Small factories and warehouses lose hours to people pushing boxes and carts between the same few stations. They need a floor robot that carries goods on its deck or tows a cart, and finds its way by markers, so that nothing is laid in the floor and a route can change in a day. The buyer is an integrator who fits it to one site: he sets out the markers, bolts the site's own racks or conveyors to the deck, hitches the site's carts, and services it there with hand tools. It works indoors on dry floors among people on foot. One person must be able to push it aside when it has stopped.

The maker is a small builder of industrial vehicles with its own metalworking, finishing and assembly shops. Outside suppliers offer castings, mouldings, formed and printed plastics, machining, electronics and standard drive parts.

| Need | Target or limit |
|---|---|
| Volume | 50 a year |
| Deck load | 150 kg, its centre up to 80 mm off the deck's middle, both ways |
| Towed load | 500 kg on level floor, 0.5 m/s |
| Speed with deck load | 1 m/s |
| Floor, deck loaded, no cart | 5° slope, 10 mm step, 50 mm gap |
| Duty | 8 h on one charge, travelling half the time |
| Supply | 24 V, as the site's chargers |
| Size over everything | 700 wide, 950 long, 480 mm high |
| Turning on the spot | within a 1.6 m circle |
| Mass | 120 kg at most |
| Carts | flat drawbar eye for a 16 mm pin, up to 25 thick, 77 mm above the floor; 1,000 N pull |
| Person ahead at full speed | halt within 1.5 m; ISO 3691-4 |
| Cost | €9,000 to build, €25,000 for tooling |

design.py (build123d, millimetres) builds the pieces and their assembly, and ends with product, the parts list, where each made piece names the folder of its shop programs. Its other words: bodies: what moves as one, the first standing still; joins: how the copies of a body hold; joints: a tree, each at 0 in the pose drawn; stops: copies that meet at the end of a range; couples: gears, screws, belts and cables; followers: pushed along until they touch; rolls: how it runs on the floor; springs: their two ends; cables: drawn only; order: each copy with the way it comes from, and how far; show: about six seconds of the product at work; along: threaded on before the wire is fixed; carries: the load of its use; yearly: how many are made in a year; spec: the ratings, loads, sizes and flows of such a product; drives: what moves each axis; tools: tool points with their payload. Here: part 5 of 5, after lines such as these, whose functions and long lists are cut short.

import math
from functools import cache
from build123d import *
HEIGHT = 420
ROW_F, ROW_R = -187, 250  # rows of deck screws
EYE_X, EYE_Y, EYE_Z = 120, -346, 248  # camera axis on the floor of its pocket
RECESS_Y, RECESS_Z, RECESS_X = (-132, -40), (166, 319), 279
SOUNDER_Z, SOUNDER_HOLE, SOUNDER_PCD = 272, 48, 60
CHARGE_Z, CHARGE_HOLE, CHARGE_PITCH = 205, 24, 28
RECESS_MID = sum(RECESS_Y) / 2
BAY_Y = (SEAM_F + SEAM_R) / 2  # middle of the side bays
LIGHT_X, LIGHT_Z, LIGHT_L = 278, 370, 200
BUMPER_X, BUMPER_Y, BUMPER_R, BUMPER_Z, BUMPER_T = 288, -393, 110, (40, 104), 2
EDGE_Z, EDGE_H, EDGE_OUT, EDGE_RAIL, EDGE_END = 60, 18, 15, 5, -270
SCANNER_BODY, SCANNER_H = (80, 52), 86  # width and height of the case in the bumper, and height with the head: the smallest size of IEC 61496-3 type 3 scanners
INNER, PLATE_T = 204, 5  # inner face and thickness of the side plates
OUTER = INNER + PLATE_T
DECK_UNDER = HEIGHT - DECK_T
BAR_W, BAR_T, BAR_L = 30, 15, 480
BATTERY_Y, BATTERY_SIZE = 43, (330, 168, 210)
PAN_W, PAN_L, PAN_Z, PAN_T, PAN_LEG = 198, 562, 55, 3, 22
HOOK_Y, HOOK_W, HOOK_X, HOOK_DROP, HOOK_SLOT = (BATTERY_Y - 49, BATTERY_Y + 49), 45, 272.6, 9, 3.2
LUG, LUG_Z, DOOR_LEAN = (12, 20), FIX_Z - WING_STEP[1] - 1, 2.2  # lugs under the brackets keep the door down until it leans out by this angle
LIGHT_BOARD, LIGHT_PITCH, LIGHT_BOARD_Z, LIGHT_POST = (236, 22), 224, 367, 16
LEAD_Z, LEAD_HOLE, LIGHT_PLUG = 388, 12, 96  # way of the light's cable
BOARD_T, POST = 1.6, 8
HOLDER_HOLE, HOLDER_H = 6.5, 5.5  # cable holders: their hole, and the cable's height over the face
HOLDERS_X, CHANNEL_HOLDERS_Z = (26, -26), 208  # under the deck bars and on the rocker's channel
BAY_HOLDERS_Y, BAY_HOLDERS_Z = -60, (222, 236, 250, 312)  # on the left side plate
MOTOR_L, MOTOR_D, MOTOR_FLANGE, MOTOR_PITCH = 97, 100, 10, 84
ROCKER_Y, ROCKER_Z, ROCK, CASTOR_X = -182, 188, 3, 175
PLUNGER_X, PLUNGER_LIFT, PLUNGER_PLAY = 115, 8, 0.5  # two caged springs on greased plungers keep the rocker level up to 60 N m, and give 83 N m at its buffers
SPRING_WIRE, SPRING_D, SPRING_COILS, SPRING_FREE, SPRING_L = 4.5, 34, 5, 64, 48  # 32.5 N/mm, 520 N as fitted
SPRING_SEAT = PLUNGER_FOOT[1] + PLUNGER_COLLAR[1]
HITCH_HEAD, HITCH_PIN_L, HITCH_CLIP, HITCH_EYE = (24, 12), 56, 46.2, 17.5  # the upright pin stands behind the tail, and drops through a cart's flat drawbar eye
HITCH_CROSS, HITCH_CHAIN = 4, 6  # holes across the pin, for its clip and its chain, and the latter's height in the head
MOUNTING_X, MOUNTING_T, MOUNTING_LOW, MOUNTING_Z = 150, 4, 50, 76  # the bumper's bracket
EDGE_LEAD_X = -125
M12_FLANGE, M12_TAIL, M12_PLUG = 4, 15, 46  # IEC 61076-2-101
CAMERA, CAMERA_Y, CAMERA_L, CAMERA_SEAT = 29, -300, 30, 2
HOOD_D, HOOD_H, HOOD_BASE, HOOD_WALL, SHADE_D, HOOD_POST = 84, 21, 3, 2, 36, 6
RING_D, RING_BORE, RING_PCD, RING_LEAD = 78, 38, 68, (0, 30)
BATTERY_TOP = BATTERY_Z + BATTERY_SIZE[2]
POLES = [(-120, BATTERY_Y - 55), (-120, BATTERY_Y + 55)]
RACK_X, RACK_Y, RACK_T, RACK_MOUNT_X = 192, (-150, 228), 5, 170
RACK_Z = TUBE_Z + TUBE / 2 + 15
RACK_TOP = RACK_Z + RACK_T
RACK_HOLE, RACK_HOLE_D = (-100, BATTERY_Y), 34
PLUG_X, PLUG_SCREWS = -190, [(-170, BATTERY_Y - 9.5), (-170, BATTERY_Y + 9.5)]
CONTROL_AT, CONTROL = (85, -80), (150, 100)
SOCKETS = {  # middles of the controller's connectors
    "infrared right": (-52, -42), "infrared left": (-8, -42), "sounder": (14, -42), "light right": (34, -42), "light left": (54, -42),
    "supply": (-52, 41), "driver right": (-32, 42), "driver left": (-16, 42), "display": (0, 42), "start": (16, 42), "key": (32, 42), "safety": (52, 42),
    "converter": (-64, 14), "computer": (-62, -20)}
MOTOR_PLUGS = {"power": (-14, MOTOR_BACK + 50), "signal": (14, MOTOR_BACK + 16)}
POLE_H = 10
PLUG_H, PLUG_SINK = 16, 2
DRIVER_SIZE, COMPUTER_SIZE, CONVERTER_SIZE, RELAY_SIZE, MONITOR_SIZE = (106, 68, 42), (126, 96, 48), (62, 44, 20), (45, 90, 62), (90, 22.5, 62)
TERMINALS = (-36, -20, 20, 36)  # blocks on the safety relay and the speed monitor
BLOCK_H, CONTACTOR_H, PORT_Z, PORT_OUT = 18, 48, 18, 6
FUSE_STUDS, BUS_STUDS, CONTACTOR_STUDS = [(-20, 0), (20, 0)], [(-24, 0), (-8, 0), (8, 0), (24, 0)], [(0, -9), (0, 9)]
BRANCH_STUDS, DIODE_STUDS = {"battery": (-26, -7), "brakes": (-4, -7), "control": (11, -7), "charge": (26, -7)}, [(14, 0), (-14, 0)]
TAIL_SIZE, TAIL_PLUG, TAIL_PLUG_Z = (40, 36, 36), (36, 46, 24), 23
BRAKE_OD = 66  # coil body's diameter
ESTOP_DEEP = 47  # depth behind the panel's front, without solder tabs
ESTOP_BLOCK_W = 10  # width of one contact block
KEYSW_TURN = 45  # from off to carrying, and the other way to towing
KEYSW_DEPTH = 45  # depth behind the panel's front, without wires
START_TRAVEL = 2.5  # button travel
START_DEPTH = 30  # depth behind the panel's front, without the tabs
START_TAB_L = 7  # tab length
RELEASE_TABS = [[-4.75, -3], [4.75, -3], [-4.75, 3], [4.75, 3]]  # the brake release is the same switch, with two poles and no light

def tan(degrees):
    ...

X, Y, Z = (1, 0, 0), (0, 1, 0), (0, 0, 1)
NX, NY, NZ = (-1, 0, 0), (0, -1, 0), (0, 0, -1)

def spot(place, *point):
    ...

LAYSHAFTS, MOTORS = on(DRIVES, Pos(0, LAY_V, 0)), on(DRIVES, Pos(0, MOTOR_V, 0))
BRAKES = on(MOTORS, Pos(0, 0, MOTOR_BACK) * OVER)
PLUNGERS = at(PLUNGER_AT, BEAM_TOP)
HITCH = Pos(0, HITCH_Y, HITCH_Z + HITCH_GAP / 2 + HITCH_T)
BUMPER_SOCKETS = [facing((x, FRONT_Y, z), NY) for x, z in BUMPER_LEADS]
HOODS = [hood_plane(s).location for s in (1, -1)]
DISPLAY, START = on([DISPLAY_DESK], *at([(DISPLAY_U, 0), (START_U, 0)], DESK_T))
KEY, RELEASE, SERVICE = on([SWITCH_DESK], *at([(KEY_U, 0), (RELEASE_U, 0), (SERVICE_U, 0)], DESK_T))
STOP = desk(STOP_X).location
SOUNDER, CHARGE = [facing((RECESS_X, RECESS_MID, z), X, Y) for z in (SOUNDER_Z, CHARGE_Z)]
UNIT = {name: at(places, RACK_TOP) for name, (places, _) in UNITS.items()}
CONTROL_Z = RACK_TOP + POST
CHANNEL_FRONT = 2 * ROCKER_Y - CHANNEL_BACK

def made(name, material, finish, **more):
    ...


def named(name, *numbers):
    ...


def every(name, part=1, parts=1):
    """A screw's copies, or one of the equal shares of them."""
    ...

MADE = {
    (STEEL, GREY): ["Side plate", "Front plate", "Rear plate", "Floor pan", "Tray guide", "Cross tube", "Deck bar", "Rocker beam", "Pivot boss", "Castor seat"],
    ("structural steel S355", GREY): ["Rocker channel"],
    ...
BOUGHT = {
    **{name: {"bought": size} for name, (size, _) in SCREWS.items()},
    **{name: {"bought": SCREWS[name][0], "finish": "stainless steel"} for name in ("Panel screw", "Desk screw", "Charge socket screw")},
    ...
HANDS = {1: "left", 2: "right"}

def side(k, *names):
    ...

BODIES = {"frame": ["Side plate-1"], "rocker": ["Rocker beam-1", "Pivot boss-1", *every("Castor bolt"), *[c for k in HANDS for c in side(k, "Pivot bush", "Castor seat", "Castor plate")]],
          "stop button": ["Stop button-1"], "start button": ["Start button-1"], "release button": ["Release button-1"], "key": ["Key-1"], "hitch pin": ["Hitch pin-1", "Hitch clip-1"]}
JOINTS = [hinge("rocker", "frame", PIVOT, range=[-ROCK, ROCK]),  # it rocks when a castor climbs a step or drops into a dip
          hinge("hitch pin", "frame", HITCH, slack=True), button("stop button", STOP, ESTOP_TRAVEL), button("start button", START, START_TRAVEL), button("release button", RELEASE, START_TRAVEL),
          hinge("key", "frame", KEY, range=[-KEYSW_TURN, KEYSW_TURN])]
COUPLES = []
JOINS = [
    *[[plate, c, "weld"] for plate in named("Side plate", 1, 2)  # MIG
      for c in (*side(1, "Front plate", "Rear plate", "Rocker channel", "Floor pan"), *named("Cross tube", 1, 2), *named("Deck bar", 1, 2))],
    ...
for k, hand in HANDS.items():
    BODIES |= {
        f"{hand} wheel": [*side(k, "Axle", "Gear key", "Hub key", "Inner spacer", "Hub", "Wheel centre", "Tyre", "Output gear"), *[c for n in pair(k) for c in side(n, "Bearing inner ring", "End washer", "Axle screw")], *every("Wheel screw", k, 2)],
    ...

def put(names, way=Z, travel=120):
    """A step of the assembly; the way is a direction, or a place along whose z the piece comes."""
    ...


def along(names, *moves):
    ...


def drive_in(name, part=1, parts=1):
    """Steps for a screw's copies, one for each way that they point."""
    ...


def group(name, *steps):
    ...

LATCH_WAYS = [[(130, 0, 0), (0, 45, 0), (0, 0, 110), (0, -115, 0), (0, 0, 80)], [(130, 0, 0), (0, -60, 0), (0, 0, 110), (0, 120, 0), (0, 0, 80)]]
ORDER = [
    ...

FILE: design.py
    put(named("Bumper plug", 1, 2), NY, 30), put("@bumper", NY), *drive_in("Bumper screw"),
    group("tray", put("Battery tray-1"), put([*named("Tray catch", 1, 2), *named("Tray nut", 1, 2)], NZ)),
    group("battery", put("Battery strap-1"), put(named("Handle nut", 1, 2), NZ), put("Battery handle-1"), *drive_in("Handle screw"), put(named("Strap pad", 1, 2), NZ),
          put("Battery-1", NZ, 240), put("@tray", NZ), *drive_in("Strap screw")),
    put("@battery", NX, PAN_L), *[along(every(name), (0, 0, 70), (-100, 0, 0)) for name in ("Tray screw", "Catch screw")], put("Battery plug-1", NX),
    group("left panel", put("Left panel-1"), put(["Recess box-1", *named("Screw cup", 1, 2), *named("Panel hook", 1, 2), *named("Top hook", 1, 2)], NX), put("Sounder-1", X), *drive_in("Sounder screw"),
          put("Charge socket-1", X), *drive_in("Charge socket screw"), put(named("Charge socket nut", 1, 2, 3, 4), NX), put("Charge cap-1", X)),
    along("@left panel", (0, 0, HOOK_DROP + 1), (80, 0, 0)), *drive_in("Panel screw"),
    group("door", put("Battery door-1"), put([*named("Panel hook", 3, 4), *named("Top hook", 3, 4), *named("Door lug", 1, 2)], X), put(named("Door pad", 1, 2), X),
          *[put(side(k, "Latch housing", "Latch spindle"), NX) for k in (1, 2)], put(named("Latch nut", 1, 2), X)),
    {**along("@door", (0, 0, HOOK_DROP + 1), (-80, 0, 0)), "turn": {"at": [-PAN_L / 2, BAY_Y, PAN_Z + PAN_T], "axis": list(NY), "angle": DOOR_LEAN}},
    *[along(side(k, name), *LATCH_WAYS[k - 1]) for name in ("Latch cam", "Latch screw") for k in (1, 2)],
    put("Deck plate-1"), *drive_in("Deck screw"), group("cap", put("Port cap-1"), put("Cap ring-1", NZ)), put("@cap")]

BEND = 3.5  # cable diameters


def cable(d, finish, *corners):
    """A cable in straight runs, with its corners rounded."""
    points = [Vector(c) for c in corners]
    ways = [(b - a).normalized() for a, b in zip(points, points[1:])]
    through = [(points[0], ways[0])]
    for p, a, b in zip(points[1:], ways, ways[1:]):
        back = BEND * d * tan(a.get_angle(b) / 2)
        through += [(p - a * back, a), (p + b * back, b)]
    return {"d": d, "finish": finish, "through": [["frame", [round(c, 2) for c in p], [round(c, 4) for c in way]] for p, way in (*through, (points[-1], ways[-1]))]}


def riser(name, z, du=0):
    """From a connector of the controller straight up."""
    x, y = CONTROL_AT[0] + SOCKETS[name][0] + du, CONTROL_AT[1] + SOCKETS[name][1]
    return (x, y, CONTROL_Z + BOARD_T), (x, y, z)


def port(place, size, u, way, run):
    """Into a port of a unit, on its front (-1) or rear (1) face."""
    return [spot(place, u, way * (size[1] / 2 + PORT_OUT + out), PORT_Z) for out in (run, 0)]


def driver_port(k, u, way, run=22):
    return port(UNIT["driver"][k], DRIVER_SIZE, u, way, run)


def computer_port(u, way, run=24):
    return port(UNIT["computer"][0], COMPUTER_SIZE, u, way, run)


def into(place, depth, run=28):
    """Into the back of a panel part."""
    return spot(place, 0, 0, -depth - run), spot(place, 0, 0, -depth)


def motor_plug(k, name, run=28, aside=0):
    u, z = MOTOR_PLUGS[name]
    return [spot(MOTORS[k], u, MOTOR_D / 2 + 7 + up, z + aside) for up in (run, 0)]


def relay_block(u, v, up=3):
    return spot(UNIT["relay"][0], u, v, RELAY_SIZE[2] + up)


def relay_end(u, way, run):
    """Into the front (-1) or the rear (1) terminal block of the safety relay."""
    return [relay_block(u, way * (42 + out)) for out in (run, 0)]


def relay_side(v, run):
    return [relay_block(1.5 - RELAY_SIZE[0] / 2 - out, v) for out in (run, 0)]


def relay_top(v):
    return [relay_block(-10, v, up) for up in (22, 6)]


def monitor_side(u, way, run):
    """Into a terminal block of the speed monitor, from the front (-1) or the rear (1)."""
    return [spot(UNIT["monitor"][0], u, way * (MONITOR_SIZE[1] / 2 - 1.5 + out), MONITOR_SIZE[2] + 3) for out in (run, 0)]


def encoder_lead(k, u, run):
    """The second lead from a motor's signal plug, behind the electronics plate and over the drivers to the speed monitor."""
    back, end = monitor_side(u, 1, run)
    plug = motor_plug(k, "signal", 0, -4)[0]
    return plug, (*plug[:2], 376), (plug[0], back[1] + 30, 376), back, end


def release_lead():
    """From the stop button's third contact to the brake release, inside the rear cover."""
    stop, release = into(STOP * Pos(ESTOP_BLOCK_W, -8, 0), ESTOP_DEEP, 16), into(RELEASE * Pos(*RELEASE_TABS[0], 0), START_DEPTH + START_TAB_L, 20)
    return *stop[::-1], (stop[0][0] - 20, 352, 268), (release[0][0] + 20, 352, 268), *release


def stud(unit, point):
    return spot(UNIT[unit][0], *point, STUD_Z - RACK_TOP)


def battery_lead(k):
    (x, y), z, way = POLES[k], BATTERY_TOP + POLE_H / 2, BATTERY_Y + 16 * k - 8
    return (x - 9, y, z), (PLUG_X - 70, y, z), (PLUG_X - 70, way, PLUG_Z), (PLUG_X - 33, way, PLUG_Z)


def socket_lead(k):
    x, y = RACK_HOLE[0], BATTERY_Y + 12 * k - 6
    return (PLUG_X + 48, y, PLUG_Z), (x, y, PLUG_Z), (x, y, STUD_Z + 8)


def light_lead(s):
    y, z = BAY_Y + s * LIGHT_PLUG, LIGHT_BOARD_Z - 4
    return (s * 186, 8, LEAD_Z), (s * 186, BAY_Y, LEAD_Z), (s * 236, BAY_Y, LEAD_Z), (s * 236, y, z), (s * (LIGHT_X - LIGHT_POST - BOARD_T), y, z)


def ring_lead(k):
    return [spot(HOODS[k], *RING_LEAD, z) for z in (-24, HOOD_BASE + HOOD_POST)]


def camera_lead(s):
    return [(s * EYE_X, CAMERA_Y + CAMERA_L + run, EYE_Z) for run in (4, 44)]


def charge_lead(k, end):
    """With a loop in the side bay, so that the left panel can be lifted off and stood aside."""
    y, x, z, up, gap = RECESS_MID + 6 * k - 6, 226 + 7 * k, BAY_HOLDERS_Z[k], 12 * k - 134, (RACK_X + INNER) / 2
    low = CHARGE_Z - 12
    loop = (x, y, CHARGE_Z), (x, 14 + 14 * k, low), (HELD_X, 14 + 14 * k, z), (HELD_X, 10 * k - 98, z), (HELD_X, up + 8, 256 + 12 * k)
    return (RECESS_X - 22, y, CHARGE_Z), *loop, (gap, up, 296 + 4 * k), (gap, up, 360 - 10 * k), (gap, end, 360 - 10 * k)


def sounder_lead():
    z = BAY_HOLDERS_Z[3]
    return (178, -148, 268), (HELD_X, -148, 268), (HELD_X, -148, z), (HELD_X, 20, z), (230, 20, SOUNDER_Z), *into(SOUNDER, 32, 17)


def bumper_plug(k):
    return [spot(BUMPER_SOCKETS[k], 0, 0, M12_FLANGE + M12_PLUG + run) for run in (30, 0)]


def bumper_lead(k, u):
    """From a socket in the front plate, through the holders on the rocker's channel and under the deck bar, to the safety relay."""
    x = HOLDERS_X[k]
    over = (x, HELD_Y, 170), (x, HELD_Y, HELD_Z), (x, -150 + 14 * k, HELD_Z), (relay_block(u, 0)[0], -110 + 14 * k, HELD_Z)
    return *into(BUMPER_SOCKETS[k], M12_TAIL)[::-1], *over, *relay_end(u, -1, 40)


def brake_lead(k):
    """From the safety relay, through a holder under the rear deck bar."""
    x = HOLDERS_X[k]
    over = (x, 216 - 8 * k, HELD_Z), (x, 282, HELD_Z), (x, 282, 290)
    return *relay_end(14 - 10 * k, 1, 92 - 12 * k)[::-1], *over, *[spot(BRAKES[k], 0, -BRAKE_OD / 2 - up, 16.5) for up in (26, 0)]


def tail_socket(u, v, z):
    """From a height down into the top of the tail's socket."""
    x, y, top = spot(UNIT["tail"][0], u, v, TAIL_SIZE[2])
    return (x, y, z), (x, y, top)


def tail_lead(u, low, place, depth):
    """From the tail's plug to a control, in a hanging loop that lets the rear cover be drawn back 200 and unplugged."""
    _, y, z = spot(UNIT["tail"][0], u, TAIL_SIZE[1] / 2 + TAIL_PLUG[1], TAIL_PLUG_Z)
    back, end = into(place, depth, 30)
    return (u, y, z), (u, 286, z), (u, 298, low), (back[0], 356, low), back, end


HELD_X, HELD_Y, HELD_Z = OUTER + HOLDER_H, CHANNEL_FRONT - HOLDER_H, DECK_UNDER - BAR_T - HOLDER_H
PLUG_Z, STUD_Z = RACK_Z - PLUG_H / 2, RACK_TOP + BLOCK_H + 7.5
FUSE_IN, FUSE_OUT = [stud("fuse", p) for p in FUSE_STUDS]
DIODE_IN, DIODE_OUT = [stud("diode", p) for p in DIODE_STUDS]
BUS = [stud("bus", p) for p in BUS_STUDS]
BRANCH = {name: stud("branch", p) for name, p in BRANCH_STUDS.items()}
MAIN_IN, MAIN_OUT = [spot(UNIT["contactor"][0], *p, CONTACTOR_H + 7.5) for p in CONTACTOR_STUDS]
CONVERTER_IN, CONVERTER_OUT = [spot(UNIT["converter"][0], CONVERTER_SIZE[0] / 2, v, 11) for v in (10, -12)]
RED, DARK, SIGNAL, YELLOW, ORANGE, BLUE = "red rubber", "black rubber", "grey rubber", "yellow rubber", "orange rubber", "blue rubber"

# Supply rails
#   24 V battery rail: battery 25.6 V 60 Ah, plug 50 A, 10 mm2, to the main fuse, the branch fuses and the minus bus.
#   24 V drive rail: main fuse 50 A, contactor, both motor drivers, 6 mm2; each draws 21 A at rated power and limits itself to 25 A, and gives 31 A to its motor at peak torque.
#     The contactor's resistor charges the drivers' capacitors before it closes.
#   24 V control rail: branch fuse 5 A, 1 mm2, to the controller, switched by the key, turned either way; it feeds the safety relay, speed monitor, scanner, drivers' logic, sounder, display, lights and converter.
#   24 V brake rail: branch fuse 3 A, ahead of key, main fuse and contactor, and a return from the minus bus, to the tail's socket; from there to the relay's brake contacts,
#     and through the stop button's third contact to the brake release. Relay and release each switch both poles of the coils.
#   Charging: socket, ideal diode, branch fuse 30 A, 4 mm2; the diode keeps the open socket dead.
#   12 V rail: converter, 5 A, to the image computer (25 W), which feeds both cameras with 5 V over USB.
#   5 V and 3.3 V rails: regulators on the controller, 0.3 A.
# Loads and inputs
#   Left and right motor: phases from its own driver (7 mm cable); Hall sensors and encoder to the same driver (5 mm), and by a second lead to the speed monitor (4 mm).
#   The image computer sends its position to the controller, and the controller its text to the display, over RS-232; the drivers take their speed over CAN.
# Stop circuit, in yellow cables, which no processor of the controller can overrule
#   The stop button, the sensing edge, the scanner's OSSDs, the key's two mode contacts and the brake release go to the safety relay on two channels each;
#   the charging socket's pilot contacts lock it off while a charger is in. The speed monitor checks each encoder against its Hall sensors, and joins the relay by a safe bus.
#   The relay's instant contacts open the drivers' quick-stop inputs, and the monitor watches the ramp. At standstill, 0.2 s after a wheel leaves the ramp, or at once for the edge,
#   its delayed contacts open both channels of the drivers' safe torque off, the contactor's coil and the brakes' own leads. The contactor's mirror contact is in its feedback loop.
#   The relay chooses the scanner's field by the measured speeds, over three pairs of cores: one for creep, one for the turn on the spot, and left, straight and right for the others.
#     Speed      Allowed                              Trips at  Ramp      Way to a halt  Field
#     1 m/s      forward, key at carry                1.1 m/s   0.8 m/s2  1.1 m          1.3 m
#     0.5 m/s    forward, key at carry or at tow      0.55 m/s  0.4 m/s2  0.55 m         0.7 m
#     0.1 m/s    also backward, and on the spot       0.12 m/s  0.4 m/s2  0.06 m         0.15 m
#   Each way counts 0.1 s to respond and a ramp that fails. With 500 kg in tow the ramp asks 120 N of the 330 that the tyres grip; towed at the wrong key position it still halts in 1.1 m.
#   Tail and flanks have no sensor, so the monitor allows only creep while a wheel turns backward, and 0.2 m/s between the wheels, at which the nose swings at under 0.3 m/s.
#     Backward, the drivers give 15 N m at most, and sounder and lights warn.
#   The warning field, or the key at tow, sets SLOW, and the controller takes the lower speed and its ramp. A ramp of 5 degrees is seen 1.1 m ahead, outside the 0.7 m field;
#     a wall or station is neared at creep. With something in the creep field the relay still allows backward creep, so that the robot can back away.
#   The start button puts 24 V on the relay's reset input, by a track of the controller. The controller reads SLOW and the relay's state, and can only withhold RUN.
#   The brakes open for pushing only while the release button is held and the stop button is out; with a flat battery the charger feeds them.
#     One stuck pole opens no brake, and the relay, which reads both, then won't reset.
# Signal cables have several cores and end in keyed plugs, power wires in ring lugs; each is drawn as one strand up to its socket or stud
CABLES = [
    cable(6, RED, *battery_lead(0)),
    cable(6, DARK, *battery_lead(1)),
    cable(6, RED, *socket_lead(0), FUSE_IN),
    cable(6, DARK, *socket_lead(1), BUS[0]),
    cable(6, RED, FUSE_IN, BRANCH["battery"]),
    cable(6, RED, FUSE_OUT, (32, 20, STUD_Z), (52, 32, MAIN_IN[2]), MAIN_IN),
    cable(5, RED, MAIN_OUT, (74, 96, MAIN_OUT[2]), *driver_port(0, -19, -1)),
    cable(5, RED, MAIN_OUT, (20, 110, MAIN_OUT[2]), (-86, 112, MAIN_OUT[2]), *driver_port(1, -19, -1)),
    cable(5, DARK, BUS[3], (48, 96, STUD_Z), *driver_port(0, -37, -1)),
    cable(5, DARK, BUS[1], (-32, 103, STUD_Z), *driver_port(1, -37, -1, 40)),
    cable(4, RED, *charge_lead(2, DIODE_IN[1]), DIODE_IN),
    cable(4, RED, DIODE_OUT, (104, 0, 334), (50, 0, 334), (50, 42, STUD_Z), BRANCH["charge"]),
    cable(4, DARK, *charge_lead(1, 12), (58, 12, STUD_Z), (58, 66, STUD_Z), BUS[3]),
    cable(4, YELLOW, *charge_lead(0, -8), *relay_end(13, -1, 30)),
    cable(2.5, RED, *riser("supply", 358, -2.5), (1, 0, 358), (1, 26, 358), BRANCH["control"]),
    cable(2.5, DARK, *riser("supply", 364, 2.5), (8, 0, 364), (8, 66, 364), BUS[2]),
    cable(2.5, RED, BRANCH["brakes"], (-20, 52, 366), (-18, 130, 366), *tail_socket(-12, -8, 378)),
    cable(2.5, DARK, BUS[2], (-6, 130, 362), *tail_socket(-6, -14, 374)),
    *[cable(7, ORANGE, *driver_port(k, -28, 1, 42)[::-1], *motor_plug(k, "power")) for k in (0, 1)],
    *[cable(5, SIGNAL, *driver_port(k, 12, 1, run)[::-1], *motor_plug(k, "signal", aside=3)) for k, run in ((0, 64), (1, 26))],
    cable(4, YELLOW, *encoder_lead(0, TERMINALS[1], 28)),
    cable(4, YELLOW, *encoder_lead(1, TERMINALS[0], 46)),
    cable(3.5, YELLOW, *monitor_side(TERMINALS[3], -1, 22)[::-1], (-60, 40, 408), (120, 30, 408), *relay_side(-36, 16)),
    *[cable(3.5, YELLOW, *brake_lead(k)) for k in (0, 1)],
    cable(3.5, SIGNAL, *riser("driver left", 356), (116, 10, 356), (116, 100, 356), *driver_port(0, 12, -1)),
    cable(3.5, SIGNAL, *riser("driver right", 370), (-74, 84, 370), *driver_port(1, 12, -1, 18)),
    cable(4, YELLOW, *relay_side(36, 16)[::-1], *driver_port(0, 38, -1)),
    cable(4, YELLOW, *relay_top(20)[::-1], (-52, 122, 404), *driver_port(1, 38, -1, 21)),
    cable(3.5, YELLOW, *relay_side(-20, 14)[::-1], *[spot(UNIT["contactor"][0], u, 0, PORT_Z) for u in (41, 19 + PORT_OUT)]),
    cable(4, YELLOW, *riser("safety", 404), *relay_top(-20)),
    cable(5, YELLOW, (SCANNER_BODY[0] / 2, -328, 91), (126, -328, 91), (126, -376, MOUNTING_Z), *bumper_plug(0)),  # both loops let the bumper be drawn off and unplugged
    cable(4, YELLOW, (EDGE_LEAD_X, BUMPER_Y, EDGE_Z), (EDGE_LEAD_X, -318, EDGE_Z), (-88, -318, MOUNTING_Z), (-88, -376, MOUNTING_Z), *bumper_plug(1)),
    cable(5, YELLOW, *bumper_lead(0, 0)),
    cable(4, YELLOW, *bumper_lead(1, -12)),
    cable(3.5, DARK, *riser("converter", 348), (-2, -52, 348), (-2, -22, 328), (-22, -4, 328), (-68, -4, 328), (-86, 8, 331), CONVERTER_IN),
    cable(3.5, DARK, CONVERTER_OUT, *computer_port(0, 1, 17)),
    cable(3.5, SIGNAL, *riser("computer", 352), (0, -165, 352), (-52, -165, 352), *computer_port(0, -1)),
    cable(4.5, DARK, *camera_lead(1), (60, -208, 305), *computer_port(40, -1, 48)),
    cable(4.5, DARK, *camera_lead(-1), *computer_port(-40, -1, 60)),
    cable(3.5, SIGNAL, *riser("infrared left", 360), (77, -190, 360), *ring_lead(0)),
    cable(3.5, SIGNAL, *riser("infrared right", 364), (33, -190, 364), (-100, -250, 330), *ring_lead(1)),
    cable(3.5, SIGNAL, *riser("light left", 372), (186, -80, 372), *light_lead(1)),
    cable(3.5, SIGNAL, *riser("light right", 378), (-186, -34, 378), *light_lead(-1)),
    cable(4, SIGNAL, *riser("sounder", 350), (99, -166, 350), (150, -168, 300), *sounder_lead()),
    cable(5, YELLOW, *relay_end(-10, 1, 40)[::-1], *tail_socket(12, 8, 385)),
    cable(4, SIGNAL, *riser("display", 384), *tail_socket(0, -8, 384)),
    cable(4, SIGNAL, *riser("start", 390), *tail_socket(12, -8, 390)),
    cable(4, SIGNAL, *riser("key", 396), *tail_socket(0, 8, 396)),
    cable(4, BLUE, *computer_port(40, 1, 16)[::-1], (-42, -15, 386), *tail_socket(-12, 8, 386)),
    cable(5, YELLOW, *tail_lead(14, 190, STOP, ESTOP_DEEP)),
    cable(4, SIGNAL, *tail_lead(8, 180, DISPLAY, 22)),
    cable(4, SIGNAL, *tail_lead(2.5, 174, START, START_DEPTH + START_TAB_L)),
    cable(4, YELLOW, *tail_lead(-3, 166, KEY, KEYSW_DEPTH)),
    cable(4, YELLOW, *tail_lead(-8.5, 180, RELEASE, START_DEPTH + START_TAB_L)),
    cable(4, BLUE, *tail_lead(-14, 194, SERVICE, 20)),
    cable(3, YELLOW, *release_lead()),
    cable(1.5, "chrome", *[spot(HITCH, *p) for p in ((HITCH_HEAD[0] / 2, 0, HITCH_CHAIN), (28, 0, HITCH_CHAIN), (42, -6, -42), (46, -26, -42), (46, -46, -14))]),  # the pin's chain
    cable(1.5, "brass", *[spot(CHARGE, *p) for p in ((-5, -16.5, 15), (-8, -40, 26), (6, -40, 26), (10, -24, 13), (14, -14, 4))])]  # the cap's tether

product = {
    "name": "Marker-guided transport robot",
    "yearly": 50,
    "pieces": {**{name: made(name, *kind) for kind, names in MADE.items() for name in names}, **BOUGHT},
    "bodies": BODIES,
    "joins": JOINS,
    "joints": JOINTS,
    "stops": [*[{"joint": "rocker", "at": s * ROCK, "between": ["Rocker beam-1", f"Buffer-{k}"]} for s, k in ((-1, 1), (1, 2))],
              *[{"joint": f"{hand} plunger", "at": end, "between": side(k, name, "Spring bridge")} for k, hand in HANDS.items() for end, name in ((0, "Plunger nut"), (PLUNGER_LIFT, "Plunger"))]],
    "followers": [{"joint": f"{hand} plunger", "between": [f"Plunger-{k}", "Rocker beam-1"], "toward": -1} for k, hand in HANDS.items()],
    "springs": [{"copy": f"Rocker spring-{k}", "from": [f"{hand} plunger", list(spot(PLUNGERS[k - 1], 0, 0, SPRING_SEAT))], "to": ["frame", list(spot(PLUNGERS[k - 1], 0, 0, SPRING_SEAT + SPRING_L))]}
                for k, hand in HANDS.items()],
    "couples": COUPLES,
    "rolls": {"along": list(NY), "wheels": [[f"{hand} {kind}", f"{tyre}-{k}"] for kind, tyre in (("wheel", "Tyre"), ("castor", "Castor wheel")) for k, hand in HANDS.items()]},
    # 1.27 N m rated at the motor, through 30:1 at 90 %; the drivers hold the peak under the gearbox's 52 N m; 3000 rpm gives 1.05 m/s.
    # The castors take a 10 mm step under the full load with 820 N of the 1000. The brakes give 39 N m at each wheel; the laden robot asks 11 on a slope of 5 degrees.
    "drives": [{"joint": f"{hand} wheel", "by": side(k, "Motor stator", "Motor rotor"), "rated": 34, "peak": 50, "speed": 600, "brake": True} for k, hand in HANDS.items()],
    # The rocker's springs pass 60 N m of roll to the castors, which leaves 120 N more on the far tyre: it stays down with the full load's centre 150 aside and 150 forward of the deck's middle,
    # and at 100 each way it keeps 135 N in a quick stop, and brakes with 77
    "tools": [{"on": "Deck plate-1", "at": [0, (ROW_F + ROW_R) / 2, HEIGHT], "payload_kg": 150}],
    "carries": [{"on": ["Deck plate-1"], "newtons": 1470}],
    "cables": CABLES,
    "order": ORDER,
    "show": [
        {"move": {"key": -KEYSW_TURN}, "seconds": 0.4}, {"move": {"start button": START_TRAVEL}, "seconds": 0.2}, {"move": {"start button": 0}, "light": True, "seconds": 0.3},
        {"move": {"left swivel": 180, "right swivel": -180, "roll": -120}, "seconds": 2},
        {"move": {"left swivel": 0, "right swivel": 0, "roll": 0}, "seconds": 0.8}, {"move": {"roll": 1300}, "seconds": 2.3}],
    # As drawn it is 606 wide and 821 long; the port's cap stands 8 above the deck, and the hitch 22 behind the tail
    "spec": {"size": [615, 825, 420], "grams": 100000, "volts": 24, "run_hours": 8,
             "loads": [{"on": "Hitch pin-1", "newtons": 1000, "way": list(Y)}]}}  # the drives' peak; 500 kg is towed on the level at 0.5 m/s, with 120 N, or 300 N as it starts, and the tyres grip 390 to 460 N under an empty deck
